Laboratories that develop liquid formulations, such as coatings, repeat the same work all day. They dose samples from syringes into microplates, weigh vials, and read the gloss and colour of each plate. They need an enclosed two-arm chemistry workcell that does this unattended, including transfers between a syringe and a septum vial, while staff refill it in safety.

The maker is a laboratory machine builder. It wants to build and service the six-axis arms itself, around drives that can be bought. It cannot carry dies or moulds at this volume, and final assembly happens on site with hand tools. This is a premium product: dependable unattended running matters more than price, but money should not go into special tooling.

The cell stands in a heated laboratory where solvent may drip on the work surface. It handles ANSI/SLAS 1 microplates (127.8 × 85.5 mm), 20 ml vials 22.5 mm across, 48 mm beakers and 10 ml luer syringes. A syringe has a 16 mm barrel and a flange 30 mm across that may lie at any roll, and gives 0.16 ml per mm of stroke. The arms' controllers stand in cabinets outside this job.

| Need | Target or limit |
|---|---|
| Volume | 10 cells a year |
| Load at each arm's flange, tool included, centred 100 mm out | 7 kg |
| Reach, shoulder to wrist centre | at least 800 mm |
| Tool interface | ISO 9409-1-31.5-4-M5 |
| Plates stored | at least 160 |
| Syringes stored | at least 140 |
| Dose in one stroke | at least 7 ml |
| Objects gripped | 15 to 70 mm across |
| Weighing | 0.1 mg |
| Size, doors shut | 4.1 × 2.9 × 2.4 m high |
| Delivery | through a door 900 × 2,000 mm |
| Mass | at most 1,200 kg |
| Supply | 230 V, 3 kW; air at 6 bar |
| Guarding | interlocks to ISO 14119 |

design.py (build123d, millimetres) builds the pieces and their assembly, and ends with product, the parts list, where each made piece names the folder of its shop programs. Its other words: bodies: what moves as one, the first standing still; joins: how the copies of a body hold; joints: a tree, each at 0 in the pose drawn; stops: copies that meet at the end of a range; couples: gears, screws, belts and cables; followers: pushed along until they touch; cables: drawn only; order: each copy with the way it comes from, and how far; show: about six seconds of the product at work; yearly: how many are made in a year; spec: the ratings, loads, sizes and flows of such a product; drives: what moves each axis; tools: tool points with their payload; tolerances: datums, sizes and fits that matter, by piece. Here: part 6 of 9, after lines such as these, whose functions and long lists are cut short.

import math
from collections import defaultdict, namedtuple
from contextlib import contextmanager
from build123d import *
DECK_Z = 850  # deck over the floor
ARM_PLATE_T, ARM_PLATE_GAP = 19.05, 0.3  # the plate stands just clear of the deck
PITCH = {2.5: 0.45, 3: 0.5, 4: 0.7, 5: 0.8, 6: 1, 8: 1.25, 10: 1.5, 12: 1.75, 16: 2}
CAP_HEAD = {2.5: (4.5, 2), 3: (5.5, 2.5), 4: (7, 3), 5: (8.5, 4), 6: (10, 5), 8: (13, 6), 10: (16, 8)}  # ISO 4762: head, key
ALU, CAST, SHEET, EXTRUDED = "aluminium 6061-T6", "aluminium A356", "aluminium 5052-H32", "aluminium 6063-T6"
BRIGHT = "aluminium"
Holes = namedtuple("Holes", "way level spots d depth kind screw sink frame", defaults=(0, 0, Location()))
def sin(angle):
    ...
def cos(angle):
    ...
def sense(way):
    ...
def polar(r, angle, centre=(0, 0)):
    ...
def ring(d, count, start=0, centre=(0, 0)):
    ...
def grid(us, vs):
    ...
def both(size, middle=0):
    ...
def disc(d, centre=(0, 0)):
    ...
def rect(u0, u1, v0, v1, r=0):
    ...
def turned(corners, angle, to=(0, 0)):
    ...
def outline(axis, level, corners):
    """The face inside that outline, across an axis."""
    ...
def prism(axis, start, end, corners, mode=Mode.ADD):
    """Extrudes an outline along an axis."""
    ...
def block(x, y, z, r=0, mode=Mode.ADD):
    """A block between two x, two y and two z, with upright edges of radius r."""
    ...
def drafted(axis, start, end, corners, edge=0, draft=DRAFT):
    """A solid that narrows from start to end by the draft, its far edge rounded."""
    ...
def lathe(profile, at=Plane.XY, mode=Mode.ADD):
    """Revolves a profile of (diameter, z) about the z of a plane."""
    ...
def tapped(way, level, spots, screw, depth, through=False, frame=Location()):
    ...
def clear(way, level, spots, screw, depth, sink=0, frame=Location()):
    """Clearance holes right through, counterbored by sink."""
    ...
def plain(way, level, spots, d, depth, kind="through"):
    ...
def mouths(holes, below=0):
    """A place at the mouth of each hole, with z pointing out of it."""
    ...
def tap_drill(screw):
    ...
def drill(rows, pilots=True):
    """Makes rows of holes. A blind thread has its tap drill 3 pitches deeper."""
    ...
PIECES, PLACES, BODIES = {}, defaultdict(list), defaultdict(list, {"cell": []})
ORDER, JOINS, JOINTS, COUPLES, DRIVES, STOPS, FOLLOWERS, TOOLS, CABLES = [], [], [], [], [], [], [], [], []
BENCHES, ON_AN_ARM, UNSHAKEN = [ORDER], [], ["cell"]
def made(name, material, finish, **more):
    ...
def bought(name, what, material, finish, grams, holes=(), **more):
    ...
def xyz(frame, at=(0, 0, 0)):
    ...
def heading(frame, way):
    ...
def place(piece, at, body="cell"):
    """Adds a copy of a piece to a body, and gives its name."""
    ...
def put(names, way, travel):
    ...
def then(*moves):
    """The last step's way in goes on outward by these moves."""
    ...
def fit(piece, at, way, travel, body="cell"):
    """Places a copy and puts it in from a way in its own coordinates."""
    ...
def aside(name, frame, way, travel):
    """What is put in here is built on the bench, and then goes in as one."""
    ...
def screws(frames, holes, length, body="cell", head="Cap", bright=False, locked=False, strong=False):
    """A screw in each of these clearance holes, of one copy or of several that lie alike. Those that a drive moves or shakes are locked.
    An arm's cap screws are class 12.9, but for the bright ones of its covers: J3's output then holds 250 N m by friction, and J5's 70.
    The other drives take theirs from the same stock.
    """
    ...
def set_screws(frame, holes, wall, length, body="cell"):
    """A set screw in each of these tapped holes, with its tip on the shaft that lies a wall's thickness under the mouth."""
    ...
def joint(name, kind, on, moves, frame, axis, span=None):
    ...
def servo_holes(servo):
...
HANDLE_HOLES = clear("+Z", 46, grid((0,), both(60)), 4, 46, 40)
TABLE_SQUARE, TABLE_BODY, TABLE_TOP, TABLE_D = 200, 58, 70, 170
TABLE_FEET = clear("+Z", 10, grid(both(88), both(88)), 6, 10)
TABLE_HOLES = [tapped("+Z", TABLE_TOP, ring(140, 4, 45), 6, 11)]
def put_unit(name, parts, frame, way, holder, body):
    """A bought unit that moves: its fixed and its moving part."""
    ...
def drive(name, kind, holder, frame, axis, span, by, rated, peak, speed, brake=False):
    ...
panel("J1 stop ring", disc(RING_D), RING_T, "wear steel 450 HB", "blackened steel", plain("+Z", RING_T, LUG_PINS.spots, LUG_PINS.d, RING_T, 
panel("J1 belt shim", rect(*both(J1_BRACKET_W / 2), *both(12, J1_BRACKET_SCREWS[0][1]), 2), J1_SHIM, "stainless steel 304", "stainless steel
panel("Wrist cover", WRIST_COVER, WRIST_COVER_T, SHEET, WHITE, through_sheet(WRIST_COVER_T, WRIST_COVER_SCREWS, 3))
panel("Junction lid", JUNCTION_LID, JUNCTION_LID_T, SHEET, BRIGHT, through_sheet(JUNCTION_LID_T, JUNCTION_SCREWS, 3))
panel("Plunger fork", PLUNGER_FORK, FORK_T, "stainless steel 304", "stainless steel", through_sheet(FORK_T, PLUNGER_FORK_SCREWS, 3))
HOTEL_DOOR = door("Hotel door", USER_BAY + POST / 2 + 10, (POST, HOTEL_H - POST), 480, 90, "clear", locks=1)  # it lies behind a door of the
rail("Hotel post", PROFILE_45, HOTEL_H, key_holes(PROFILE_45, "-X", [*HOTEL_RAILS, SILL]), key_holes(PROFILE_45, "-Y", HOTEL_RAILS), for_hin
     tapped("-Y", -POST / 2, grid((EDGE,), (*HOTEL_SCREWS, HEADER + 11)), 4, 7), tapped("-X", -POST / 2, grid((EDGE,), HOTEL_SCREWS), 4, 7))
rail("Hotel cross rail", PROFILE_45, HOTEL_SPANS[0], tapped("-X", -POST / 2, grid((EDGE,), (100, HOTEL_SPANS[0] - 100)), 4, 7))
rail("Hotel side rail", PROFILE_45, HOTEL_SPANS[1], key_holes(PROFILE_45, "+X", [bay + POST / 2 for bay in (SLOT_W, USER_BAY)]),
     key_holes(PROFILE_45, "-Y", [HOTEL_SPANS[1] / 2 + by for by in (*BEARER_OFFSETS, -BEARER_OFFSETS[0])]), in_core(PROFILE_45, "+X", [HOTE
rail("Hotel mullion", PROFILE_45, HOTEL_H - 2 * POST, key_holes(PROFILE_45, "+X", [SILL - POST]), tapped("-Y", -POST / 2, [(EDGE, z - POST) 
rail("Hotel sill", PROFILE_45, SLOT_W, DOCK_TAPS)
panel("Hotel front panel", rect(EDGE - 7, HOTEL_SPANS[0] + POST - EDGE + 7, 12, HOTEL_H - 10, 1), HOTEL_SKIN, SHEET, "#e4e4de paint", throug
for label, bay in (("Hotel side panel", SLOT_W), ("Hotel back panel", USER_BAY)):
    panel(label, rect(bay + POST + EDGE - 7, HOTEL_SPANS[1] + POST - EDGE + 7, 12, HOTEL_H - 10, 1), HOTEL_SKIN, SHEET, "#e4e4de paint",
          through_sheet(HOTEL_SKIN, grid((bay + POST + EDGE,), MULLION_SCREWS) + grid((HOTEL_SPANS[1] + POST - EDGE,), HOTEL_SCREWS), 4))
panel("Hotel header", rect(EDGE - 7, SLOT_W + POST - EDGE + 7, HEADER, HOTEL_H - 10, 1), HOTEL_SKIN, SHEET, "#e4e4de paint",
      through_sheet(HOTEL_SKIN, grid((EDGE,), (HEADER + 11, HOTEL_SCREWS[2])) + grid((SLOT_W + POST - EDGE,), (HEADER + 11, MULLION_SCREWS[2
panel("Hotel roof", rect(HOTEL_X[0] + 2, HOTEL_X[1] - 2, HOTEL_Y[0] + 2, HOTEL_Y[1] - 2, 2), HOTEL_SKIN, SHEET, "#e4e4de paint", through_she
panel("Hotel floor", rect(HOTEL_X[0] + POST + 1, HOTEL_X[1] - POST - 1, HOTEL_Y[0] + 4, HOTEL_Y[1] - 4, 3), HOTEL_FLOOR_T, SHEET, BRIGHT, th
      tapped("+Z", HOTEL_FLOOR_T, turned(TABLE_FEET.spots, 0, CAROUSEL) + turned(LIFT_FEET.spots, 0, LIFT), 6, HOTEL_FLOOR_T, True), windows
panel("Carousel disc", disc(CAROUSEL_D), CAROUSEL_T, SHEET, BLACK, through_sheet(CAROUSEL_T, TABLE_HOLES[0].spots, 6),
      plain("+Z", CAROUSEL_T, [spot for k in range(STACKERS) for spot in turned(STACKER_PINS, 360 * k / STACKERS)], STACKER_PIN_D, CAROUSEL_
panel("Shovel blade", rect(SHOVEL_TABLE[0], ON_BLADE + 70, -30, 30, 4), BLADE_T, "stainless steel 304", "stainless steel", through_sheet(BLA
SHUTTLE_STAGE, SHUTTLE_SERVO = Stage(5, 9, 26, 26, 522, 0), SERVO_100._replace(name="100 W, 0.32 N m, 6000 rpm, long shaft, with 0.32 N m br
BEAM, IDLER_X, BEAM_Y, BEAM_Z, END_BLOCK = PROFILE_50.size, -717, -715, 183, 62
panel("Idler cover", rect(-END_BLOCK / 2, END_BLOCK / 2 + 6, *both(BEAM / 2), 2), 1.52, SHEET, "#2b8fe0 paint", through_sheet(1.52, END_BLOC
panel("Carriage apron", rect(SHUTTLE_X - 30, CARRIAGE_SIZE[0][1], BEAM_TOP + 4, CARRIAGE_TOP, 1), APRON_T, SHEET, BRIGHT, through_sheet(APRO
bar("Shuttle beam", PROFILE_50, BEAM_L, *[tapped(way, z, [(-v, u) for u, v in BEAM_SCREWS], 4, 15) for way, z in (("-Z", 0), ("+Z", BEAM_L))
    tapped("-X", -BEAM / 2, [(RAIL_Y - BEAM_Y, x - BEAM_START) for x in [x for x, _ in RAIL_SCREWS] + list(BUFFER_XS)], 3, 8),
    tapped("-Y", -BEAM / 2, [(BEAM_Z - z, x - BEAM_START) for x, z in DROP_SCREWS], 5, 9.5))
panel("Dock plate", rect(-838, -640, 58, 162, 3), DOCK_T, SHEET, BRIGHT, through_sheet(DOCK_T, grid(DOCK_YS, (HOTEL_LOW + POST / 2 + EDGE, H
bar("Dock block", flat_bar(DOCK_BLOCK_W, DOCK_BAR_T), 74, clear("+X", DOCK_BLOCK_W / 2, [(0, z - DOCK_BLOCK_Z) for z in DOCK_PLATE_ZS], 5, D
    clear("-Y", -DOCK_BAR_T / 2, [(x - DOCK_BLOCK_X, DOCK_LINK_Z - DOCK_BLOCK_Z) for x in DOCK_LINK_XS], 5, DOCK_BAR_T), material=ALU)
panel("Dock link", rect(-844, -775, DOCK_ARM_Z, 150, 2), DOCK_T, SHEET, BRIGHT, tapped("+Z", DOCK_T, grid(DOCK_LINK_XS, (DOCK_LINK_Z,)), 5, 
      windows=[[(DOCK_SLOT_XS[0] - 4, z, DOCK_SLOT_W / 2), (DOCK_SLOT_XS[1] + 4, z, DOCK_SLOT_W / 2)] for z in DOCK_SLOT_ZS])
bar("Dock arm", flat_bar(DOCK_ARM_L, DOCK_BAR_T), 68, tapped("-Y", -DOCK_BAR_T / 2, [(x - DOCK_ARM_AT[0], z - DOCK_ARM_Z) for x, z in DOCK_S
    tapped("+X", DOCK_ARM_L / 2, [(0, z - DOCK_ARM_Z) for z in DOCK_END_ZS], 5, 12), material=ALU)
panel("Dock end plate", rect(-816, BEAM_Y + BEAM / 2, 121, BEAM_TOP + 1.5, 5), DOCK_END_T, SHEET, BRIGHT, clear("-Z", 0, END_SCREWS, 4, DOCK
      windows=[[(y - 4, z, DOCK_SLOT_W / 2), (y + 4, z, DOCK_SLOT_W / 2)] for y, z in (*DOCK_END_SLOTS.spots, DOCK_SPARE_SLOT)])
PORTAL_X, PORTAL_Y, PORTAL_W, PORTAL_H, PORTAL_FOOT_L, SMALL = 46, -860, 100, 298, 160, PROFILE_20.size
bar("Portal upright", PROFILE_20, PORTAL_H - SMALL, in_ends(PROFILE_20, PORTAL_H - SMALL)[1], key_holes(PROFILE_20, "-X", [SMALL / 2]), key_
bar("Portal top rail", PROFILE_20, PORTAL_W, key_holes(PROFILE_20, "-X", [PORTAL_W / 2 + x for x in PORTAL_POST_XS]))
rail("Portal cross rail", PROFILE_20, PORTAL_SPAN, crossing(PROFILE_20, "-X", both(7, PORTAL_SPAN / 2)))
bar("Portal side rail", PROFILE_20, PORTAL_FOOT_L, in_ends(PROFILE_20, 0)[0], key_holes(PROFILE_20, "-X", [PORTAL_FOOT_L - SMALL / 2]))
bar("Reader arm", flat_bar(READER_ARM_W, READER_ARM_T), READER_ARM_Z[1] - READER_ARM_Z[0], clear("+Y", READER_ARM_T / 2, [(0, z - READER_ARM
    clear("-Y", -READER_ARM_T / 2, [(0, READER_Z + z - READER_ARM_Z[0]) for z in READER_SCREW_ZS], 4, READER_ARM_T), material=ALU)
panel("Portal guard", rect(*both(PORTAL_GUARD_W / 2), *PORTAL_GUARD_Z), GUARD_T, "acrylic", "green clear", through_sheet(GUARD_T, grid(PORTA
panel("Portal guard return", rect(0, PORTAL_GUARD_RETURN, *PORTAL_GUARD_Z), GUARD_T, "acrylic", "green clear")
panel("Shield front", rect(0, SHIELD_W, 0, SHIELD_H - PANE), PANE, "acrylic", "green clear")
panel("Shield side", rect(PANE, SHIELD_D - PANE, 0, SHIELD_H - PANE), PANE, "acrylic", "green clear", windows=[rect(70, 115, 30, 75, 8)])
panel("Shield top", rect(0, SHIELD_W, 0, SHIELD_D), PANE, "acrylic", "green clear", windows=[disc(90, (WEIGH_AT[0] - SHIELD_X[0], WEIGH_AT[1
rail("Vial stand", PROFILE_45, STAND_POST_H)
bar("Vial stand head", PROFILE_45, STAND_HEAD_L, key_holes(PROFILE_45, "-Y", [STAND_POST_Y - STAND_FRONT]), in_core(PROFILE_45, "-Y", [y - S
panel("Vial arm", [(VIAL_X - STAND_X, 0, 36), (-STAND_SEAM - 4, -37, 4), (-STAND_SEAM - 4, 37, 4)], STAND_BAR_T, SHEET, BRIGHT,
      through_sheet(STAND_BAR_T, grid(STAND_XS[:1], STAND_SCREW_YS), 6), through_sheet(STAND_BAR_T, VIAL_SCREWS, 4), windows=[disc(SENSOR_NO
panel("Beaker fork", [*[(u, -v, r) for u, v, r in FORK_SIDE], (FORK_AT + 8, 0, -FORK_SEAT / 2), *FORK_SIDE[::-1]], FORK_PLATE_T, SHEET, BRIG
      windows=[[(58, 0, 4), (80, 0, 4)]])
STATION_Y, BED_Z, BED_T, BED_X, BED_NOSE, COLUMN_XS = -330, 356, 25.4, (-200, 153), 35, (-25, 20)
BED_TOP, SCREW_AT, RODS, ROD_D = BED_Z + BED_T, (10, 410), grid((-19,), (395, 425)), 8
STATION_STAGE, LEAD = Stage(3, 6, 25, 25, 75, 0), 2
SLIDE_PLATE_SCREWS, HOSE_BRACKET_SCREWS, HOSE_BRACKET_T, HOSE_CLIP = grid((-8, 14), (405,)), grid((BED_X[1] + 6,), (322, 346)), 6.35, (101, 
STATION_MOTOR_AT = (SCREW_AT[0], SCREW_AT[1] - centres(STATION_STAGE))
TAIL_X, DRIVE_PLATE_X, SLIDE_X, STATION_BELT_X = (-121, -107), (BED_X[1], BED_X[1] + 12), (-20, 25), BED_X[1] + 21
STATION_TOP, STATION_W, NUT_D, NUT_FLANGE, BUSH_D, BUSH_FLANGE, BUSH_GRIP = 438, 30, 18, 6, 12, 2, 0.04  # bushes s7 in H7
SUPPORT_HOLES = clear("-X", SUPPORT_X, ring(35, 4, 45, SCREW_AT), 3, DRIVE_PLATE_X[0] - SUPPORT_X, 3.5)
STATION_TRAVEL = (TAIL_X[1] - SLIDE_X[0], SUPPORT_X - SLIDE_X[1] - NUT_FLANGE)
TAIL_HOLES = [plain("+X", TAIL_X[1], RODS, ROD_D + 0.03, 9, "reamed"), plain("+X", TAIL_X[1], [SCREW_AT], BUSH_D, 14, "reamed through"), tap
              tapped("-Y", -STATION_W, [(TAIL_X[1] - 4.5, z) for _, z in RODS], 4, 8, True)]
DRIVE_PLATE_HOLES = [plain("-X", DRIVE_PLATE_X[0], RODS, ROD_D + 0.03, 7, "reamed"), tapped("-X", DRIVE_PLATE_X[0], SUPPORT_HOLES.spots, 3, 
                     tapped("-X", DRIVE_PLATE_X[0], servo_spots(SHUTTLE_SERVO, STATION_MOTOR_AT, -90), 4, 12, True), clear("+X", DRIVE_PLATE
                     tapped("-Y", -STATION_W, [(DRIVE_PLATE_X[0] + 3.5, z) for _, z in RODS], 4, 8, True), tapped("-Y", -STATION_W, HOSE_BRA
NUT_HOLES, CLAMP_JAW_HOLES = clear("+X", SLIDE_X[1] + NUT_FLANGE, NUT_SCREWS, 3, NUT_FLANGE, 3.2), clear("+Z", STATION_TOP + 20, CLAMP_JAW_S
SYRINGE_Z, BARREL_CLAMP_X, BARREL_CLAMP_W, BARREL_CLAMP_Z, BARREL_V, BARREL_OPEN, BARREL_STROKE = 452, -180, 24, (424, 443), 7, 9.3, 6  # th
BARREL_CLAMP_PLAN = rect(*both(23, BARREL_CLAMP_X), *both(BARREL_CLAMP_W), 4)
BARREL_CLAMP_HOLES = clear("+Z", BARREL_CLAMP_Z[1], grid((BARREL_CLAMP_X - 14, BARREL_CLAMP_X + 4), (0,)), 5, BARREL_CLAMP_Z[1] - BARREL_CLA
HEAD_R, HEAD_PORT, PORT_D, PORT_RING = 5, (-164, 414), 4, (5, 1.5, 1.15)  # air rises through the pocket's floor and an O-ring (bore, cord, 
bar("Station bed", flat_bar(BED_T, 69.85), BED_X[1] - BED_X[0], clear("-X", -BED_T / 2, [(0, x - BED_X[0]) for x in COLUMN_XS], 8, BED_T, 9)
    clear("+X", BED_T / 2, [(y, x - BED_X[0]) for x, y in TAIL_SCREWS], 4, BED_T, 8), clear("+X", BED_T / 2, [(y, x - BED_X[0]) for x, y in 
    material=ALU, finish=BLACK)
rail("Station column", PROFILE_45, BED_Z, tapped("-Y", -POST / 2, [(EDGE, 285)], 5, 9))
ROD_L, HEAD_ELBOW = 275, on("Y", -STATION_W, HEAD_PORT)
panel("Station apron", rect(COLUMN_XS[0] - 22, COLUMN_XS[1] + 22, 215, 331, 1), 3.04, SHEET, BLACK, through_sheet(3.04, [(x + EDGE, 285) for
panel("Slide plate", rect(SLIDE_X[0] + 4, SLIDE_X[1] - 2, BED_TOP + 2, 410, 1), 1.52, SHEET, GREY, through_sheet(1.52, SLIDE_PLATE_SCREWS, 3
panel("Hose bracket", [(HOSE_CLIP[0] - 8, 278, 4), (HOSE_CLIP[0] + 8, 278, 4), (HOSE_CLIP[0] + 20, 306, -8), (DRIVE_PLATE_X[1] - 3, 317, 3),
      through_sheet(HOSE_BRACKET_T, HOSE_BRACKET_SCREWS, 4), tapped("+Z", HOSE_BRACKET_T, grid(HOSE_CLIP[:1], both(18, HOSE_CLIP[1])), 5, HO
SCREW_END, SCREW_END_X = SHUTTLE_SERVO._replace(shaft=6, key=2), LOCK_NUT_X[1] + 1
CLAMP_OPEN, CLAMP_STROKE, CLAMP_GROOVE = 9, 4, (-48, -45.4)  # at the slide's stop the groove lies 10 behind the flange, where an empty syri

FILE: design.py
def make_ball_nut():
    with BuildPart() as nut:
        prism("X", SLIDE_X[1] - 22, SLIDE_X[1], disc(NUT_D, SCREW_AT))
        prism("X", SLIDE_X[1], SLIDE_X[1] + NUT_FLANGE, rect(*both(10, SCREW_AT[0]), *both(18, SCREW_AT[1]), 6))
        prism("X", SLIDE_X[0], SLIDE_X[1] + NUT_FLANGE, disc(10.1, SCREW_AT), Mode.SUBTRACT)
        drill([NUT_HOLES])
    return nut.part


def make_rod_bush():
    with BuildPart() as bush:
        lathe([(ROD_D + 0.04, 0), (BUSH_D + BUSH_GRIP, 0), (BUSH_D + BUSH_GRIP, SLIDE_X[1] - SLIDE_X[0]), (ROD_D + 0.04, SLIDE_X[1] - SLIDE_X[0])])
    return bush.part


def make_screw_bush():
    with BuildPart() as bush:
        lathe([(8.04, -10), (BUSH_D + BUSH_GRIP, -10), (BUSH_D + BUSH_GRIP, 0), (16, 0), (16, BUSH_FLANGE), (8.04, BUSH_FLANGE)])
    return bush.part


def make_station_belt():
    return make_belt(STATION_STAGE)


def make_plunger_clamp():
    with BuildPart() as clamp:
        block((-22, 23), both(22), (STATION_TOP + 1, STATION_TOP + 20), 2)
        block((SLIDE_X[0] + 1, 23), both(22), (STATION_TOP - 2, STATION_TOP + 1), 2)
        for x, half in (((-22, -18.95), 3.05), ((-19, -15.95), 6.05)):  # the jaws' track
            for side in both(1):
                block(x, (side * (CLAMP_OPEN - CLAMP_STROKE), side * (CLAMP_OPEN + 11)), both(half, STATION_TOP + 9), mode=Mode.SUBTRACT)
        drill([CLAMP_JAW_HOLES])
    return clamp.part


def make_plunger_clamp_jaw(side):
    y = (side * CLAMP_OPEN, side * (CLAMP_OPEN + 11))
    with BuildPart() as jaw:
        block((-50, -22.05), y, (STATION_TOP + 4, STATION_TOP + 36))
        for x, half in (((-22.1, -18.9), 3), ((-18.9, -16), 6)):
            block(x, y, both(half, STATION_TOP + 9))
        prism("Z", STATION_TOP + 4, STATION_TOP + 36, [(x, side * v, 0) for x, v in ((CLAMP_GROOVE[0] - 1, CLAMP_OPEN), (CLAMP_GROOVE[1] + 1, CLAMP_OPEN), (CLAMP_GROOVE[1], CLAMP_OPEN + 1), (CLAMP_GROOVE[1], CLAMP_OPEN + 3.2),
                                                                                     (CLAMP_GROOVE[0], CLAMP_OPEN + 3.2), (CLAMP_GROOVE[0], CLAMP_OPEN + 1))][::side], Mode.SUBTRACT)
    return jaw.part


def barrel_jaw_foot(play=0):
    """The T of a jaw's foot: half its width, and the two z, of head and neck."""
    top = BARREL_CLAMP_Z[1]
    return (7 + play, (top - 8 - play, top - 4 + play)), (4 + play, (top - 4, top + 0.05))

def make_barrel_clamp():
    bore, cord, seat = PORT_RING
    with BuildPart() as clamp:
        prism("Z", *BARREL_CLAMP_Z, BARREL_CLAMP_PLAN)
        for side, (half, z) in grid(both(1), barrel_jaw_foot(0.05)):
            block(both(half, BARREL_CLAMP_X), (side * (BARREL_OPEN + 3 - BARREL_STROKE), side * (BARREL_OPEN + 12)), z, mode=Mode.SUBTRACT)
        for d, depth in ((bore + 2 * cord + 0.2, seat), (PORT_D, 6)):
            prism("Z", BARREL_CLAMP_Z[0], BARREL_CLAMP_Z[0] + depth, disc(d, (HEAD_PORT[0], 0)), Mode.SUBTRACT)
        drill([BARREL_CLAMP_HOLES])
    return clamp.part


def make_barrel_clamp_jaw():
    """About the clamp's middle."""
    lip, back = BARREL_OPEN, BARREL_OPEN + 12
    with BuildPart() as jaw:
        block(both(20), (lip, back), (BARREL_CLAMP_Z[1] + 0.05, SYRINGE_Z + BARREL_V + 1))
        prism("X", *both(20), [(lip, SYRINGE_Z - BARREL_V, 0), (lip + BARREL_V, SYRINGE_Z, 0), (lip, SYRINGE_Z + BARREL_V, 0)], Mode.SUBTRACT)
        for half, z in barrel_jaw_foot():
            block(both(half), (lip + 3, back), z)
    return jaw.part


def make_port_o_ring():
    bore, cord, _ = PORT_RING
    with BuildPart() as seal:
        Torus((bore + cord) / 2, cord / 2)
    return seal.part


def build_station():
    frame = DECK * Pos(0, STATION_Y, 0)
    bed, belt = frame * Pos(BED_X[0], 0, BED_Z + BED_T / 2) * ALONG_X, frame * on("X", STATION_BELT_X, SCREW_AT) * Rot(0, 0, -90)
    holes, turns = BARS["Station bed"].holes, pulley_turns(STATION_STAGE)
    for x in COLUMN_XS:
        fit("Station column", frame * Pos(x, 0, 0), "+Z", 30)
    up_through_deck([(x, STATION_Y) for x in COLUMN_XS], 8, 30)
    fit("Station apron", frame * on("Y", -POST / 2), "+Z", 20)
    screws(frame * on("Y", -POST / 2), PANELS["Station apron"].holes[0], 10, head="Button")
    fit("Station bed", bed, "-X", 30)
    screws(bed, holes[0], 35, strong=True)
    fit("Syringe head", frame, "+Z", 30)
    screws(bed, holes[2], 30)
    fit("Air elbow", frame * HEAD_ELBOW, "+Z", 20)
    fit("Port O-ring", frame * Pos(HEAD_PORT[0], 0, BARREL_CLAMP_Z[0] + PORT_RING[2] / 2), "+Z", 40)
    v_jaws = {label: frame * Pos(BARREL_CLAMP_X, 0, 0) * Rot(0, 0, turn) for label, turn in (("back barrel jaw", 0), ("front barrel jaw", 180))}
    holder = [place("Barrel clamp", frame)] + [place("Barrel clamp jaw", at, label) for label, at in v_jaws.items()]
    put(holder, [0, 0, 1], 40)
    screws(frame, BARREL_CLAMP_HOLES, 20, strong=True)
    for jaw, (label, at) in zip(holder[1:], v_jaws.items()):
        drive(label, "slide", "cell", at * Pos(0, BARREL_OPEN + 7, BARREL_CLAMP_Z[1] - 6), "-Y", (0, BARREL_STROKE), [holder[0], jaw], 40, 40, 40)
    with aside("station tail", frame, "+Z", 30):
        tail = fit("Station tail block", frame, "+Z", 30)
        JOINS.append([fit("Screw bush", frame * on("X", TAIL_X[1], SCREW_AT), "+Z", 20), tail, "press"])
    screws(bed, holes[1], 25, strong=True)
    for spot in RODS:
        fit("Station rod", frame * on("X", TAIL_X[1] - 8.5, spot), "+Z", 20)
    set_screws(frame, TAIL_HOLES[3], STATION_W + RODS[0][0] - ROD_D / 2, 6)
    with aside("station slide", frame, "+X", 200):
        slide = fit("Station slide", frame, "+Z", 30, "station")
        for spot in RODS:
            JOINS.append([fit("Rod bush", frame * on("X", SLIDE_X[0], spot), "+Z", 60, "station"), slide, "press"])
        unit = [place("Ball screw", frame * on("X", 0, SCREW_AT) * Rot(0, 0, turns[0] - 90), "station screw"), place("Ball nut", frame, "station")]
        put(unit, [1, 0, 0], 160)
        screws(frame, NUT_HOLES, 10, "station")
    clamp = [place("Plunger clamp", frame, "station")] + [place(f"Plunger clamp {label} jaw", frame, f"{label} clamp jaw") for label in ("left", "right")]
    put(clamp, [0, 0, 1], 30)
    screws(frame, CLAMP_JAW_HOLES, 25, "station", strong=True)
    flange, wheel = frame * on("X", DRIVE_PLATE_X[0], STATION_MOTOR_AT) * Rot(0, 0, -90), belt * Pos(centres(STATION_STAGE), 0, 0) * Rot(0, 0, turns[1])
    with aside("station drive", frame, "+X", 120):
        fit("Station drive plate", frame, "+X", 30)
        support = [place("Screw support housing", frame), place("Screw support sleeve", PLACES["Ball screw"][0], "station screw")]
        put(support, [-1, 0, 0], 30)
        screws(frame, SUPPORT_HOLES, 14, strong=True)
        motor = put_servo("Long servo 100 W", flange, wheel * Pos(0, 0, DRIVE_PLATE_X[0] - STATION_BELT_X), ("cell", "station rotor"))
        screws(flange, servo_holes(SHUTTLE_SERVO), 14, strong=True)
    screws(frame, DRIVE_PLATE_HOLES[3], 16)
    set_screws(frame, DRIVE_PLATE_HOLES[4], STATION_W + RODS[0][0] - ROD_D / 2, 6)
    front = frame * on("Y", -STATION_W)
    for piece, length, body in (("Slide plate", 6, "station"), ("Hose bracket", 12, "cell")):
        fit(piece, front, "+Z", 20, body)
        screws(front, PANELS[piece].holes[0], length, body, "Button", locked=True)
    fit("Conduit clip", front * Pos(*HOSE_CLIP, HOSE_BRACKET_T), "+Z", 20)
    screws(PLACES["Conduit clip"][-1], CLIP_HOLES, 12, head="Button")
    fit("Parallel key", PLACES["Ball screw"][0], "+X", 10, "station screw")
    pulleys = []
    for piece, at, shaft, body in (("Screw pulley", belt * Rot(0, 0, turns[0]), SCREW_END, "station screw"), ("J4 motor pulley", wheel, SHUTTLE_SERVO, "station rotor")):
        pulleys.append(fit(piece, at, "+Z", 30, body))
        lock_pulley(at, STATION_STAGE, shaft, body)
    band = place("Station belt", belt)
    BENCHES[-1].append({"put": [band], "in_place": "threaded"})  # an endless belt that goes on with its two pulleys
    drive("station", "slide", "cell", frame * on("X", 0, RODS[0]), "+Z", STATION_TRAVEL, motor, 300, 600, 150, True)
    STOPS.extend({"joint": "station", "at": at, "between": pair} for at, pair in zip(STATION_TRAVEL, ([slide, tail], [unit[1], support[0]])))
    for jaw, label, way in zip(clamp[1:], ("left", "right"), ("+Y", "-Y")):
        drive(f"{label} clamp jaw", "slide", "station", frame * Pos(-19, -sense(way) * CLAMP_OPEN, STATION_TOP + 9), way, (0, CLAMP_STROKE), [clamp[0], jaw], 40, 40, 40)
    joint("station screw", "hinge", "cell", "station screw", belt, "+Z")
    joint("station rotor", "hinge", "cell", "station rotor", wheel, "+Z")
    COUPLES.append({"follows": "station screw", "drive": "station", "ratio": -360 / LEAD, "between": unit, "unit": True})
    COUPLES.append({"follows": "station rotor", "drive": "station screw", "between": pulleys[::-1], "belt": band})


RACK, RACK_DISC_D, RACK_DISC_T, RACK_POST, RACK_POST_D, RACK_H = (-990, 370), 660, 9.53, 200, 50.8, 634
RACK_FACE, RACK_UPRIGHT, TIERS, TIER_PITCH, TIER_LOW = 229, 160, 5, 120, 110
SHELF_T, SHELF_L, SYRINGE_D, SYRINGE_PITCH, SYRINGES = 1.52, 336, 16, 40, 8
SYRINGE_FLANGE = [(0, -10, 5), (0, 0, 8.3), (0, 10, 5), (0, 0, 8.3)]
# A barrel lies at the bottom of a round hole that passes its flange at any roll. Its thumb plate seats in a small hole behind, under the last leg
SHELF_HOLE, THUMB_SEAT, SHELF_SCREW_Z = 33, 14, 24
SHELF_PATH = [(SHELF_T / 2, 33), (SHELF_T / 2, 9), (35, 9), (70, -26), (22, -74), (1, -53), (9, -45)]
SHELF_SEAT = Pos(57, 0, -13) * Rot(0, 45, 0)  # where the syringes pass the strip
SHELF_DROP, SYRINGE_SAG = 48 * math.sqrt(2) - SHELF_T / 2, 0.5
SHELF_YS, SYRINGE_LIFT = [(k - (SYRINGES - 1) / 2) * SYRINGE_PITCH for k in range(SYRINGES)], (SHELF_HOLE - SYRINGE_D) / 2
SHELF_SLOT = [(-20, 0, 7), (20, 0, 7)]
SHELF_HOLES = [clear("+X", SHELF_T, grid(both(RACK_UPRIGHT), (SHELF_SCREW_Z,)), 3, SHELF_T),
               Holes("+Z", SHELF_T / 2, grid((SYRINGE_SAG - SYRINGE_LIFT,), SHELF_YS), SHELF_HOLE, SHELF_T, "through", frame=SHELF_SEAT),
               Holes("+Z", -SHELF_DROP, grid((SYRINGE_SAG,), SHELF_YS), THUMB_SEAT, SHELF_T, "through", frame=SHELF_SEAT),
               Holes("+Z", SHELF_T / 2, grid((0,), SHELF_YS), 14, SHELF_T, "through", frame=Pos(46, 0, -50) * Rot(0, 135, 0))]
THUMB_SINK = (THUMB_SEAT - SYRINGE_D + 3) / 2  # its chamfer centres it there
RACK_POSTS = grid(both(RACK_POST), both(RACK_POST))
RACK_UPRIGHTS = [spot for k in range(4) for spot in turned(grid((RACK_FACE - SMALL / 2,), both(RACK_UPRIGHT)), 90 * k)]
panel("Rack disc", disc(RACK_DISC_D), RACK_DISC_T, SHEET, "#2c2f33 paint", through_sheet(RACK_DISC_T, TABLE_HOLES[0].spots, 6), clear("-Z", 0, RACK_POSTS, 6, RACK_DISC_T), clear("-Z", 0, RACK_UPRIGHTS, 5, RACK_DISC_T), windows=[disc(100)])
# A ring under the top tier ties posts and uprights together. It is slipped over them, and bonded to the posts
RACK_TIE_Z, RACK_TIE_W, RACK_TIE_PLAY = 524, RACK_FACE + 4, 0.2
panel("Rack top", rect(*both(RACK_TIE_W), *both(RACK_TIE_W), RACK_TIE_W - RACK_POST), 3.04, SHEET, BRIGHT,
      windows=[rect(-180, 180, -180, 180, 60), *[disc(RACK_POST_D + RACK_TIE_PLAY, spot) for spot in RACK_POSTS], *[rect(*both(SMALL / 2 + RACK_TIE_PLAY, x), *both(SMALL / 2 + RACK_TIE_PLAY, y), 0.5) for x, y in RACK_UPRIGHTS]])
# A cheek welded over each end closes a shelf's section.
panel("Rack shelf cheek", [(1.5, 8.3, 1.5), (1.5, -53.5, 1.5), (22, -71.8, 2.3), (67.8, -26, 2.3), (34.4, 7.5, 2.3)], SHELF_T, SHEET, BRIGHT)
# A post is a tube with a threaded end bonded into each mouth with epoxy
RACK_POST_WALL, TUBE_END_FLANGE, TUBE_END_L = 3.175, 3, 22
RACK_POST_L, TUBE_END_HOLES = RACK_H - 2 * TUBE_END_FLANGE, [tapped("-Z", 0, [(0, 0)], 6, TUBE_END_L, True)]
made("Rack post", ALU, BRIGHT)
bought("Tube end", f"threaded tube end M6, flanged, for round tube {RACK_POST_D} x {RACK_POST_WALL}", "aluminium", BRIGHT, 95, TUBE_END_HOLES)
bar("Rack upright", PROFILE_20, RACK_H - 10, in_ends(PROFILE_20, 0)[0], in_core(PROFILE_20, "+X", [TIER_LOW + SHELF_SCREW_Z + TIER_PITCH * k for k in range(TIERS)]))
made("Rack shelf", SHEET, BRIGHT)
bought("Syringe", "disposable syringe 10 ml, luer", "PP", "#e9edf0 plastic", 8, prop=True)


def make_rack_post():
    with BuildPart() as post:
        prism("Z", 0, RACK_POST_L, disc(RACK_POST_D))
        Hole(RACK_POST_D / 2 - RACK_POST_WALL)
    return post.part


def make_tube_end():
    spigot = RACK_POST_D - 2 * RACK_POST_WALL - 0.3
    with BuildPart() as end:
        lathe([(0, 0), (RACK_POST_D, 0), (RACK_POST_D, TUBE_END_FLANGE), (spigot, TUBE_END_FLANGE), (spigot, TUBE_END_L - 1), (spigot - 2, TUBE_END_L), (0, TUBE_END_L)])
        drill(TUBE_END_HOLES, pilots=False)
    return end.part


def make_rack_shelf():
    with BuildPart() as shelf:
        strip("Y", *both(SHELF_L / 2), SHELF_PATH, SHELF_T)
        drill(SHELF_HOLES[:-1])
        for at in mouths(SHELF_HOLES[-1]):
            extrude(at * outline("Z", 0, SHELF_SLOT), amount=-SHELF_T, mode=Mode.SUBTRACT)
    return shelf.part


def make_syringe():
    with BuildPart() as syringe:
        lathe([(0, 0), (SYRINGE_D - 3, 0), (SYRINGE_D, 1.5), (SYRINGE_D, 2), (9, 2), (9, 40), (SYRINGE_D, 40), (SYRINGE_D, 138), (4.3, 142), (4, 152), (0, 152)])
        prism("Z", 38, 40, SYRINGE_FLANGE)
    return syringe.part


def build_rack():
    table = DECK * Pos(*RACK)
    turntable = put_unit("Rotary table", ("case", "output"), table, "+Z", "cell", "rack")
    down_into_deck(table, TABLE_FEET, 20, locked=True)
    disc_at = table * Pos(0, 0, TABLE_TOP)
    floor, holes = disc_at * Pos(0, 0, RACK_DISC_T), PANELS["Rack disc"].holes
    shelves = [[floor * Rot(0, 0, 90 * k) * Pos(RACK_FACE, 0, TIER_LOW + TIER_PITCH * tier) for tier in range(TIERS)] for k in range(4)]
    with aside("rack", DECK, "+Z", 30):
        fit("Rack disc", disc_at, "+Z", 30, "rack")
        for k, spot in enumerate(RACK_POSTS):
            with aside(f"rack post {k + 1}", floor, "+Z", 30):
                post = fit("Rack post", floor * Pos(*spot, TUBE_END_FLANGE), "+Z", 30, "rack")
                JOINS.extend([fit("Tube end", floor * at, "-Z", 30, "rack"), post, "glue"] for at in (Pos(*spot), Pos(*spot, RACK_H) * FLIP))
        screws(disc_at, holes[1], 25, "rack", strong=True)
        put([place("Rack upright", floor * Pos(*spot) * Rot(0, 0, 90 * (k // 2)), "rack") for k, spot in enumerate(RACK_UPRIGHTS)], [0, 0, 1], 30)
        screws(disc_at, holes[2], 20, "rack", strong=True)
        tie = fit("Rack top", floor * Pos(0, 0, RACK_TIE_Z), "+Z", RACK_H - RACK_TIE_Z + 10, "rack")
        JOINS.extend([tie, f"Rack post-{k + 1}", "glue"] for k in range(len(RACK_POSTS)))
        names = [[] for _ in shelves]
        for face, row in zip(shelves, names):
            for at in face:
                with aside(f"rack shelf {len(PLACES['Rack shelf']) + 1}", at, "+X", 30):
                    row.append(fit("Rack shelf", at, "+X", 30, "rack"))
                    JOINS.extend([fit("Rack shelf cheek", at * on("Y", y), way, 10, "rack"), row[-1], "weld"] for y, way in ((-SHELF_L / 2, "+Z"), (SHELF_L / 2 + SHELF_T, "-Z")))
            screws(face, SHELF_HOLES[0], 16, "rack", "Button")
        for k, filled in ((0, grid(range(TIERS), range(SYRINGES))), (1, grid((TIERS - 1,), range(2, 5))), (3, [(4, 6), (4, 7), (1, 6), (1, 7), (0, 7)])):
            row = [place("Syringe", shelves[k][tier] * SHELF_SEAT * Pos(SYRINGE_SAG, SHELF_YS[n], -SHELF_DROP - THUMB_SINK), "rack") for tier, n in filled]
            put(row, heading(shelves[k][0] * SHELF_SEAT, "+Z"), 18)
            then(*[Vector(heading(shelves[k][0] * SHELF_SEAT, way)) * length for way, length in (("-X", SYRINGE_LIFT), ("+Z", 64))])
            JOINS.extend([syringe, names[k][tier], "rests"] for syringe, (tier, _) in zip(row, filled))
    screws(disc_at, holes[0], 20, "rack")
    drive("rack", "hinge", "cell", table, "+Z", None, turntable, 25, 50, 45)


# Instrument case: quarter-round profile, black corners and dark panes. Its posts go round as the hotel's do.
CASE_X, CASE_Y, CASE_H, MID, CASE_PANE, CASE_GRIP, SPIGOT = (393, 1033), (-953, -523), 520, PROFILE_30.size, 8, 5, 8
CASE_SPANS = [CASE_X[1] - CASE_X[0] - 2 * MID, CASE_Y[1] - CASE_Y[0] - 2 * MID]
CASE_CORNERS = [DECK * Pos(CASE_X[i] + MID * (0.5 - i), CASE_Y[j] + MID * (0.5 - j), 0) * Rot(0, 0, 90 * k) for k, (i, j) in enumerate(((0, 0), (1, 0), (1, 1), (0, 1)))]
CASE_POST_H, JAMB_IN, LOW_RAIL_Z, SWING_Z, SWING_ARM_Z = CASE_H - MID, 22, 88, 356, 238
JAMB_YS = (CASE_Y[0] + MID + JAMB_IN, CASE_Y[1] - MID - JAMB_IN)
# The spectrometer's carrier slides up the case's jambs on two T sliders, to suit a taller sample. A star knob's tip draws each slider against its slot's lips.
SWING_PLAY, SWING_LIFT, SLIDER_L, SLIDER_SCREWS = 0.2, 50, 60, grid(both(15), (0,))
SWING_X, SWING_Y, SWING_ARM_X, ARM_SETBACK = CASE_X[0] - SWING_PLAY - MID / 2, (JAMB_YS[0] - MID / 2, -540), 234, 36
HANDLE_YS, DROP_L, DROP_Z, STUB_L, CARRIER_BRACKET = (-800, -680), SWING_Z - SWING_ARM_Z - MID, SWING_ARM_Z + MID / 2, ARM_SETBACK + MID, 34
ARM_YS = (JAMB_YS[0] + ARM_SETBACK, JAMB_YS[1] - ARM_SETBACK)

KNOB_Z, KNOB_STUD, KNOB_TURNS, GRIP_STUD, STOP_HEAD = DROP_Z + DROP_L / 2, 40, 32, 20, CAP_HEAD[4][0] / 2
SWING_STOP_ZS = (KNOB_Z - SLIDER_L / 2 - STOP_HEAD, KNOB_Z + SLIDER_L / 2 + SWING_LIFT + STOP_HEAD)
# The head swings up on a hinge at its front, past its dead centre until the hinge's lug meets the arm, and lies on a rubber pad at its back.
METER_X, METER_Y, METER_Z, METER_D, METER_FOOT_W, METER_FOOT_T, METER_SWING = 260, -835, DROP_Z + 4, 235, 46, 4.76, 90
HINGE_W, HINGE_D, HINGE_PIN, HINGE_T, HINGE_RISE, HINGE_SETBACK = 48, 12, 5, 4, 10.5, 21  # from the front arm's top and middle to the pin
HINGE_AT = DECK * Pos(METER_X, ARM_YS[0] - HINGE_SETBACK, DROP_Z + HINGE_RISE)
METER_FOOT_Z, GRIP_X, PROBE_X, PROBE_PLATE_T = DROP_Z + HINGE_RISE + HINGE_D / 2, METER_X - 9, 292, 7.94
METER_SCREWS, METER_FOOT_SCREWS, HINGE_LUG = grid(both(12), (20, 52)), grid(both(9), (18,)), 18
HINGE_HOLES, HINGE_TAPS = clear("+Z", HINGE_T - HINGE_RISE, grid(both(19), (HINGE_SETBACK,)), 4, HINGE_T), [tapped("+Z", HINGE_D / 2, METER_FOOT_SCREWS, 4, HINGE_T + 1, True)]
for label, span in zip(("long", "short"), CASE_SPANS):
    bar(f"Case {label} top rail", QUARTER_ROUND, span, plain("-Z", 0, [(0, 0)], SPIGOT, 22, "blind"), plain("+Z", span, [(0, 0)], SPIGOT, 22, "blind"))
    bar(f"Case {label} bottom rail", PROFILE_30, span, crossing(PROFILE_30, "-X", (70, span - 70)), *([key_holes(PROFILE_30, "+X", (JAMB_IN, span - JAMB_IN))] if label == "short" else []))
    panel(f"Case {label} pane", rect(-CASE_GRIP, span + CASE_GRIP, MID - 3.8, CASE_POST_H + CASE_GRIP, 18), CASE_PANE, "acrylic", "#0b0b0c plastic")
bar("Case post", QUARTER_ROUND, CASE_POST_H, tapped("-Z", 0, [(0, 0)], 6, 20), plain("+Z", CASE_POST_H, [(0, 0)], SPIGOT, 22, "blind"))
panel("Case top pane", rect(CASE_X[0] + MID - CASE_GRIP, CASE_X[1] - MID + CASE_GRIP, CASE_Y[0] + MID - CASE_GRIP, CASE_Y[1] - MID + CASE_GRIP, 18), CASE_PANE, "acrylic", "#0b0b0c plastic")
bar("Case jamb", PROFILE_30, CASE_POST_H - MID, in_ends(PROFILE_30, 0)[0], key_holes(PROFILE_30, "-Y", [LOW_RAIL_Z - MID]), in_core(PROFILE_30, "-X", [z - MID for z in SWING_STOP_ZS]))
rail("Case low rail", PROFILE_30, JAMB_YS[1] - JAMB_YS[0] - MID)
bar("Carrier rail", PROFILE_30, SWING_Y[1] - SWING_Y[0], key_holes(PROFILE_30, "-Y", [y - SWING_Y[0] for y in JAMB_YS]), in_core(PROFILE_30, "-Y", [y - SWING_Y[0] for y in HANDLE_YS]))
rail("Carrier drop", PROFILE_30, DROP_L, in_core(PROFILE_30, "-X", [DROP_L / 2], 6), crossing(PROFILE_30, "-X", [DROP_L / 2 + z for z, _ in SLIDER_SCREWS]))
bar("Carrier stub", PROFILE_30, STUB_L, key_holes(PROFILE_30, "+Y", [MID / 2]), key_holes(PROFILE_30, "+X", [STUB_L - MID / 2]))
CARRIER_ARM_L = SWING_X - MID / 2 - SWING_ARM_X
bar("Carrier arm", PROFILE_30, CARRIER_ARM_L, in_ends(PROFILE_30, CARRIER_ARM_L)[1], in_core(PROFILE_30, "-X", [x - SWING_ARM_X for x in (GRIP_X, *[METER_X + x for x, _ in HINGE_HOLES.spots])]))
METER_BEHIND = METER_Y - ARM_YS[0] + HINGE_SETBACK  # its face, behind the hinge's pin
panel("Spectrometer plate", rect(*both(METER_FOOT_W / 2), HINGE_D / 2 + 2, METER_BEHIND + 62, 3), METER_FOOT_T, SHEET, BRIGHT, through_sheet(METER_FOOT_T, METER_FOOT_SCREWS, 4), clear("-Z", 0, turned(METER_SCREWS, 0, (0, METER_BEHIND)), 5, METER_FOOT_T))
panel("Probe plate", rect(*both(22, PROBE_X), SWING_ARM_Z - 48, SWING_ARM_Z + 14, 6), PROBE_PLATE_T, ALU, BRIGHT, through_sheet(PROBE_PLATE_T, grid(both(12, PROBE_X), (SWING_ARM_Z,)), 5),
      tapped("+Z", PROBE_PLATE_T, [(PROBE_X, SWING_ARM_Z - 31)], 16, PROBE_PLATE_T, True))
METER_SEAT = METER_FOOT_Z + METER_FOOT_T - METER_Z
METER_HOLES, METER_PORT, METER_SOCKET = [tapped("-Z", METER_SEAT, METER_SCREWS, 5, 13)], (30, 80), (-86, 70, 36)  # the port is as wide as the eight rows of wells
METER_ROWS = [(9, 62, 116, 24), (16, 70, 124, 26), (34, 74, 129, 26), (110, 73, 131, 28), (190, 67, 127, 30), (222, 61, 120, 30), (METER_D, 50, 108, 26)]  # y, half width, height, corner
METER_CROSS, METER_ARM, METER_CAP_Z = ((58, 16), (58, 121)), 22, 62  # the lower and the upper ends of the cross's arms; their half width
METER_FACE_SCREWS = grid(both(53), (13,)) + grid(both(59), (124,))
SLIDER_NECK = SWING_PLAY + PROFILE_30.depth
SLIDER_HOLES = [tapped("+Z", SLIDER_NECK, SLIDER_SCREWS, 4, 14), clear("+Z", SLIDER_NECK, [(0, 0)], 6, 2 * SLIDER_NECK)]
bought("Case corner", "corner connector with ribbed pegs, quarter-round 30", "PA6-GF30", "black plastic", 25)
bought("Profile cap", "end cap with ribbed peg for 30 profile", "PA6-GF30", "black plastic", 3)
bought("Spectrometer", "non-contact line-scan colour spectrophotometer, field 80 across, 24 V 25 W", "ABS", "#232326 plastic", 2900, METER_HOLES)
bought("Star knob", "star knob 32, M6 stud 40", "PA6", "black plastic", 22, threads=male(6, -KNOB_STUD))
bought("Carrier grip", "cylindrical grip 18 x 38, M4 stud", "PA6", "black plastic", 14, threads=male(4, -GRIP_STUD))
bought("Carrier pad", "rubber pad 16 x 4 on a steel washer, M4 stud", "rubber", "black rubber", 5, threads=male(4, -GRIP_STUD))
bought("Carrier slider", "T slider 60 for 30 profile", "zinc", "zinc steel", 60, SLIDER_HOLES)
bought("Carrier bracket", "corner bracket with cover for 30 profile, keyed into its slots", "PA6-GF30", "black plastic", 25)
HINGE = f"butt hinge {HINGE_W} with five knuckles and a stop lug for {METER_SWING} degrees"
bought("Carrier hinge fixed leaf", HINGE, "stainless steel 304", "stainless steel", 65)
bought("Carrier hinge moving leaf", HINGE, "stainless steel 304", "stainless steel", 60, HINGE_TAPS)
bought("Door probe", "ultrasonic proximity sensor M16, range 600, 24 V", "stainless steel 304", "stainless steel", 45, threads=male(16, -20))


def make_case_corner():
    """The ends of three bars meet it on x = 15, y = 15 and z = 0. Its ribbed pegs are drawn plain"""
    with BuildPart() as corner:
        block(both(MID / 2), both(MID / 2), (0, MID))
        fillet(corner.edges().filter_by(lambda e: (e.center().X < -14) + (e.center().Y < -14) + (e.center().Z > MID - 1) == 2), 26)
        prism("X", MID / 2, MID / 2 + 18, disc(SPIGOT + PEG_GRIP, (0, MID / 2)))
        prism("Y", MID / 2, MID / 2 + 18, disc(SPIGOT + PEG_GRIP, (0, MID / 2)))
        prism("Z", -18, 0, disc(SPIGOT + PEG_GRIP))
    return corner.part


def make_profile_cap():
    with BuildPart() as cap:
        block(both(MID / 2), both(MID / 2), (-3, 0), 2)
        prism("Z", 0, 4.5, disc(tap_drill(PROFILE_30.thread) + PEG_GRIP))
    return cap.part


def make_spectrometer():
    """y runs back from its face, which carries a raised cross with blended arms. The body tapers to the back, under two open handles."""
    (x0, z0), (x1, z1), blend = *METER_CROSS, 6
    middle, slope = (z0 + z1) / 2, math.degrees(math.atan2(z1 - z0, x0 + x1))
    beside, over = (METER_ARM + blend) / sin(slope), (METER_ARM + blend) / cos(slope)
    cross = [(-x0, z0, METER_ARM), (0, middle - over - 6, -blend), (x0, z0, METER_ARM), (beside, middle - 6, -blend), (x1, z1, METER_ARM), (0, middle + over - 4, -blend), (-x1, z1, METER_ARM), (-beside, middle - 6, -blend)]
    with BuildPart() as handle:
        prism("X", -11, 11, rect(16, 206, -24, 43, 30))
        prism("X", -11, 11, rect(40, 184, -14, 36, 22), Mode.SUBTRACT)
    with BuildPart() as meter:
        loft([outline("Y", y, rect(-half, half, 0, height, r)) for y, half, height, r in METER_ROWS], ruled=True)
        add(drafted("Y", 30, 0, cross, 4, 0.16))
        for side in both(1):
            add(Pos(side * 46, 0, 108) * Rot(0, side * 36, 0) * handle.part)
        x, y, z = METER_SOCKET
        block((x, -60), both(22, y), both(20, z), 8)  # housing of the sockets
        prism("Y", 0, 1, disc(32, (0, METER_CAP_Z)), Mode.SUBTRACT)  # seam round the centre cap
        prism("Y", -2, 1, disc(30, (0, METER_CAP_Z)))
        for spot in METER_FACE_SCREWS:
            prism("Y", 0, 3, disc(9, spot), Mode.SUBTRACT)
            prism("Y", 0.5, 3, disc(7, spot))  # screw head
            prism("Y", 0.5, 2.5, [(*p, 0) for p in ring(3.5, 6, 0, spot)], Mode.SUBTRACT)
        block(both(METER_FOOT_W / 2 + 2), (-5, 66), (-10, METER_SEAT), 3, Mode.SUBTRACT)  # seat of the foot
        block(both(METER_PORT[0] / 2), both(METER_PORT[1] / 2, BEAM_Y - METER_Y), (0, 20), 4, Mode.SUBTRACT)  # measuring port
        drill(METER_HOLES, pilots=False)
    return meter.part


def make_star_knob():
    with BuildPart() as knob:
        lathe([(0, -KNOB_STUD), (4.5, -KNOB_STUD), (6, 0.75 - KNOB_STUD), (6, 0), (14, 0), (14, 8), (30, 9), (32, 11), (32, 17), (28, 20), (0, 20)])
        for spot in ring(38, 5):
            prism("Z", 8, 20, disc(13, spot), Mode.SUBTRACT)
    return knob.part


def make_carrier_grip():
    with BuildPart() as grip:
        lathe([(0, -GRIP_STUD), (4, -GRIP_STUD), (4, 0), (18, 0), (18, 30), (16, 30), (16, 38), (0, 38)])
    return grip.part


def make_carrier_pad():
    with BuildPart() as pad:
        lathe([(0, -GRIP_STUD), (4, -GRIP_STUD), (4, 0), (16, 0), (14, METER_Z - DROP_Z), (0, METER_Z - DROP_Z)])
    return pad.part


def make_carrier_slider():
    """z = 0 is the jamb's face. Its neck is keyed into the drop's slot."""
    with BuildPart() as slider:
        prism("X", *both(SLIDER_L / 2), slot_key(PROFILE_30, SLIDER_NECK, 0.05))
        drill(SLIDER_HOLES, pilots=False)
    return slider.part


def make_carrier_bracket():
    """It fills the corner between x = 0 and y = 0."""
    size = CARRIER_BRACKET
    with BuildPart() as bracket:
        prism("Z", *both(MID / 2), [(0, 0, 0), (size, 0, 0), (size, 5, 0), (-8, -8, size + 9), (5, size, 0), (0, size, 0)])
        for half, depth in ((3.98, (-2.32, 0)), (6.5, (-5, -2.32))):  # T keys
            block((14, size - 2), depth, both(half))
            block(depth, (10, size - 12), both(half))
    return bracket.part


def hinge_knuckles(which, play=0):
    """The spans along x of the fixed leaf's knuckles (0) or of the moving leaf's (1)."""
    return [both(HINGE_W / 10 + play, (k - 2) * HINGE_W / 5) for k in range(which, 5, 2)]


def make_carrier_hinge_fixed_leaf():
    """Origin on the pin, which is fast in this leaf."""
    with BuildPart() as leaf:
        block(both(HINGE_W / 2), (HINGE_D / 2 + 1, HINGE_SETBACK + 13), (-HINGE_RISE, HINGE_T - HINGE_RISE))
        for span in hinge_knuckles(0):
            prism("X", *span, disc(HINGE_D))
            block(span, (0, HINGE_D / 2 + 1), (-HINGE_RISE, HINGE_T - HINGE_RISE))
            block(span, (0, 5), (-HINGE_RISE, -2))
        prism("X", *both(HINGE_W / 2), disc(HINGE_PIN))
        drill([HINGE_HOLES])
    return leaf.part


def make_carrier_hinge_moving_leaf():
    top = (HINGE_D / 2 - HINGE_T - 1, HINGE_D / 2)
    with BuildPart() as leaf:
        block(both(0.3 * HINGE_W - 0.1), (HINGE_D / 2 + 0.5, HINGE_SETBACK + 11), top)
        for span in hinge_knuckles(1, -0.1):
            prism("X", *span, disc(HINGE_D))
            block(span, (0, HINGE_D), top)
        block(hinge_knuckles(1, -0.1)[0], (-HINGE_LUG, 0), (-HINGE_D / 2, HINGE_T - HINGE_D / 2))  # lug that meets the arm
        prism("X", *both(HINGE_W / 2), disc(HINGE_PIN + 0.06), Mode.SUBTRACT)
        drill(HINGE_TAPS)
    return leaf.part


def make_door_probe():
    """It sees the shut front door, 455 away, and tells the cell computer; it is no part of the stop circuit."""
    with BuildPart() as probe:
        lathe([(0, -20), (16, -20), (16, 30), (14, 36), (0, 36)])
        prism("Z", 0, 4, [(*p, 0) for p in ring(25, 6)])
    return probe.part


def build_case():
    sides = [("long", "short")[k % 2] for k in range(4)]
    sills = [corner * Pos(MID / 2, 0, MID / 2) * ALONG_X for corner in CASE_CORNERS]
    jambs = [DECK * Pos(CASE_X[0] + MID / 2, y, MID) * Rot(0, 0, turn) for y, turn in zip(JAMB_YS, (0, 180))]
    for k in range(3):
        fit(f"Case {sides[k]} bottom rail", sills[k], "-X", 30)
    with aside("case jambs", DECK, "+Z", 30):
        fit("Case short bottom rail", sills[3], "-X", 30)
        for at in jambs:
            butt("Case jamb", at, "-Y", JAMB_IN + MID, ["-Z"])
    for k in range(4):
        down_into_deck(sills[k], BARS[f"Case {sides[k]} bottom rail"].holes[0], 30, locked=True)
    butt("Case low rail", DECK * Pos(CASE_X[0] + MID / 2, JAMB_YS[0] + MID / 2, LOW_RAIL_Z) * ALONG_Y, "-Y", CASE_H)
    posts = [fit("Case post", corner, "+Z", 30) for corner in CASE_CORNERS]
    up_through_deck([tuple(xyz(corner)[:2]) for corner in CASE_CORNERS], 6, 30)
    return posts


def close_case(posts):
    sides, tops = [("long", "short")[k % 2] for k in range(4)], [corner * Pos(0, 0, CASE_POST_H) for corner in CASE_CORNERS]
    build_carrier()
    for k in range(3):
        fit(f"Case {sides[k]} pane", CASE_CORNERS[k] * on("Y", CASE_PANE / 2, (MID / 2, 0)), "+Y", CASE_H)
    caps, rails = {}, {}

    def top_rail(k, way):
        rails[k] = fit(f"Case {sides[k]} top rail", tops[k] * Pos(MID / 2, 0, MID / 2) * ALONG_X, way, 30)

    with aside("case lid", DECK, "+Z", 40):
        caps[0] = fit("Case corner", tops[0], "+Z", 30)
        top_rail(0, "+Z")
        caps[1] = fit("Case corner", tops[1], "-Y", 30)
        top_rail(1, "+Z")
        top_rail(3, "-Z")
        fit("Case top pane", DECK * Pos(0, 0, CASE_POST_H + (MID - CASE_PANE) / 2), "+Y", CASE_SPANS[1] + MID)
        with aside("case lid back", DECK, "+Y", 30):
            caps[2] = fit("Case corner", tops[2], "+Z", 30)
            top_rail(2, "+Z")
            caps[3] = fit("Case corner", tops[3], "-Y", 30)
    JOINS.extend([caps[k], other, "press"] for k in range(4) for other in (posts[k], rails[k], rails[(k - 1) % 4]))

def build_carrier():
    UNSHAKEN.extend(["carrier", "spectrometer"])
    top, face, stop_floor = DECK * Pos(SWING_X, SWING_Y[0], SWING_Z) * ALONG_Y, DECK * on("Y", ARM_YS[0] - MID / 2), CASE_X[0] + PROFILE_30.depth
    stop_screws = [clear("-X", stop_floor, grid(JAMB_YS, (z,)), 4, 0) for z in SWING_STOP_ZS]
    low_stops, sliders, drops = screws(DECK, stop_screws[0], 12, locked=True), [], []
    with aside("spectrometer carrier", DECK, "+Z", CASE_POST_H - DROP_Z):
        carrier = fit("Carrier rail", top, "+Z", 30, "carrier")
        for y, arm_y, way in zip(JAMB_YS, ARM_YS, (1, -1)):
            drop, arm = DECK * Pos(SWING_X, y, DROP_Z), DECK * Pos(SWING_ARM_X, arm_y, SWING_ARM_Z) * ALONG_X
            with aside(f"carrier side {len(drops) + 1}", DECK, (0, -way, 0), 3 * MID):
                stub = fit("Carrier stub", DECK * Pos(SWING_X, y - way * MID / 2, SWING_ARM_Z) * Rot(0, 0, 90 - 90 * way) * ALONG_Y, "+Z", 30, "carrier")
                drops.append(butt("Carrier drop", drop, (0, -way, 0), 2 * MID, body="carrier"))
                sliders.append(fit("Carrier slider", DECK * Plane((CASE_X[0], y, KNOB_Z), x_dir=(0, 0, 1), z_dir=(-1, 0, 0)).location, "-Z", 20, "carrier"))
                screws(drop, BARS["Carrier drop"].holes[3], 25, "carrier", strong=True)
                with aside(f"carrier arm {len(drops)}", DECK, (0, way, 0), STUB_L + MID):
                    butt("Carrier arm", arm, "-X", 30, ["+Z"], "carrier")
                    fit("Carrier bracket", DECK * Plane((SWING_X - MID / 2, arm_y - way * MID / 2, SWING_ARM_Z), x_dir=(-1, 0, 0), z_dir=(0, 0, way)).location, "-X", CARRIER_BRACKET + 10, "carrier")
            if way > 0:
                JOINS.append([fit("Profile cap", DECK * Pos(SWING_X, SWING_Y[0], SWING_ARM_Z) * ALONG_Y, "-Z", 10, "carrier"), stub, "press"])
        JOINS.append([fit("Profile cap", top, "-Z", 10, "carrier"), carrier, "press"])
        handle = DECK * Pos(SWING_X, sum(HANDLE_YS) / 2, SWING_Z + MID / 2)
        fit("Bridge handle", handle, "+Z", 20, "carrier")
        screws(handle, HANDLE_HOLES, 30, "carrier", locked=True)
        fit("Carrier grip", DECK * Pos(GRIP_X, ARM_YS[0], SWING_ARM_Z - MID / 2) * FLIP, "+Z", 30, "carrier")
        pad = fit("Carrier pad", DECK * Pos(GRIP_X, ARM_YS[1], DROP_Z), "+Z", 30, "carrier")
        for x, z in PANELS["Probe plate"].holes[0].spots[::-1]:
            fit("Slot nut 30", face * Pos(x, z), "-X", x - SWING_ARM_X + 10, "carrier")
        fit("Probe plate", face, "+Z", 20, "carrier")
        screws(face, PANELS["Probe plate"].holes[0], 16, "carrier", "Button")
        fit("Door probe", face * Pos(PROBE_X, SWING_ARM_Z - 31, PROBE_PLATE_T), "+Z", 30, "carrier")
        leaves = put_unit("Carrier hinge", ("fixed leaf", "moving leaf"), HINGE_AT, "+Z", "carrier", "spectrometer")
        screws(HINGE_AT, HINGE_HOLES, 25, "carrier", strong=True)
    high_stops, knobs = screws(DECK, stop_screws[1], 12, locked=True), {}
    for y, name in zip(JAMB_YS, ("front knob", "back knob")):
        at = DECK * on("X", stop_floor - KNOB_STUD, (y, KNOB_Z)) * FLIP
        knobs[name] = fit("Star knob", at, "+Z", KNOB_STUD + 5, name)
        joint(name, "screw", "carrier", name, at, "-Z", (-360 * KNOB_TURNS, 0))
        JOINTS[-1].update(pitch=PITCH[6], comes_out=True)
    foot = HINGE_AT * Pos(0, 0, HINGE_D / 2)
    with aside("spectrometer", DECK, "+Z", 30):
        fit("Spectrometer plate", foot, "+Z", 30, "spectrometer")
        meter = fit("Spectrometer", DECK * Pos(METER_X, METER_Y, METER_Z), "+Z", 30, "spectrometer")
        screws(foot, PANELS["Spectrometer plate"].holes[1], 16, "spectrometer", "Button")
    screws(foot, PANELS["Spectrometer plate"].holes[0], 10, "spectrometer", locked=True)
    joint("carrier", "slide", "cell", "carrier", DECK * Pos(CASE_X[0], JAMB_YS[0], KNOB_Z), "+Z", (0, SWING_LIFT))
    JOINTS[-1].update(after=dict.fromkeys(knobs, -180), holds_by=[knobs["front knob"], "Case jamb-1"])
    joint("spectrometer", "hinge", "carrier", "spectrometer", HINGE_AT, "+X", (0, METER_SWING))
    JOINTS[-1]["holds_by"] = "hand"
    STOPS.extend({"joint": name, "at": at, "between": pair} for name, at, pair in (("carrier", 0, [sliders[0], low_stops[0]]), ("carrier", SWING_LIFT, [sliders[0], high_stops[0]]), ("spectrometer", 0, [meter, pad]), ("spectrometer", METER_SWING, [leaves[1], "Carrier arm-1"])))


# ---------------------------------------------------------------- frame and deck
# The frame is a middle module, two wings and two outriggers, which pass a door 900 by 2000 on their sides and are bolted together on site.
# Each is MIG welded from square tube, drilled to the deck's template after welding, and powder coated. A tube runs under each post of the guard

GUARD_H, GUARD_Y, GUARD_X, GUARD_FRONT = 1275, 1000, 967.5, -1380
SLANT_L, SLANT_START = 950, (GUARD_X + 56, GUARD_Y - 30)
SLANT_END = polar(SLANT_L, -45, SLANT_START)
TIE_SPAN = math.dist((GUARD_X, GUARD_Y), SLANT_START)
FLANK_START = polar(TIE_SPAN, -70, SLANT_END)
DOOR_POST_X = FLANK_START[0] - SLANT_L
SEAM_X, DECK_X, DECK_FRONT, DECK_BACK, DECK_CORNER = 518, 1750, -1435, 1045, 740
FRAME_Z, SIDE_X, FRAME_FRONT, SPINE_BACK, SIDE_BACK, OUTRIGGER_END = DECK_Z - DECK_T - TUBE / 2, (SLANT_END[0] + FLANK_START[0]) / 2, GUARD_FRONT, (GUARD_Y + SLANT_START[1]) / 2, 218, 1040
MIDDLE_YS, WING_YS, ARM_TUBE_YS = (FRAME_FRONT, -130, 130, SPINE_BACK), (FRAME_FRONT, -660, SIDE_BACK), both(130)
FOOT_H, FOOT_PLATE_T, STRETCHER_Z, TUBE_OVERHANG = 60, 12.7, 230, 55
PAD_T, END_PLATE_T, PAD_W, PAD_SCREWS = 12.7, 9.53, 108, grid(both(43), both(19))  # a tube's end plate is bolted to a tapped pad on the spine
WING_START = SEAM_X + TUBE / 2 + PAD_T + END_PLATE_T
MIDDLE_L, WING_L, OUTRIGGER_L, TUBE_START = 2 * SEAM_X - TUBE, SIDE_X - TUBE / 2 - WING_START, OUTRIGGER_END - WING_START, FRAME_FRONT - TUBE_OVERHANG
LEGS = grid(both(SEAM_X), MIDDLE_YS) + grid(both(SIDE_X), (FRAME_FRONT + 120, SIDE_BACK - 80))
ARM_PLATE, ARM_PLATE_SCREWS = 320, grid(both(100), ARM_TUBE_YS)
ARM_SPACER_D = 30  # each screw of an arm's plate clamps a steel spacer, which stands clear in the deck
ARM_SPACER_PROFILE = [(9, 0), (ARM_SPACER_D, 0), (ARM_SPACER_D, DECK_T + ARM_PLATE_GAP), (9, DECK_T + ARM_PLATE_GAP)]
STEEL, FRAME_PAINT = "mild steel S235", "#c8cbcd paint"
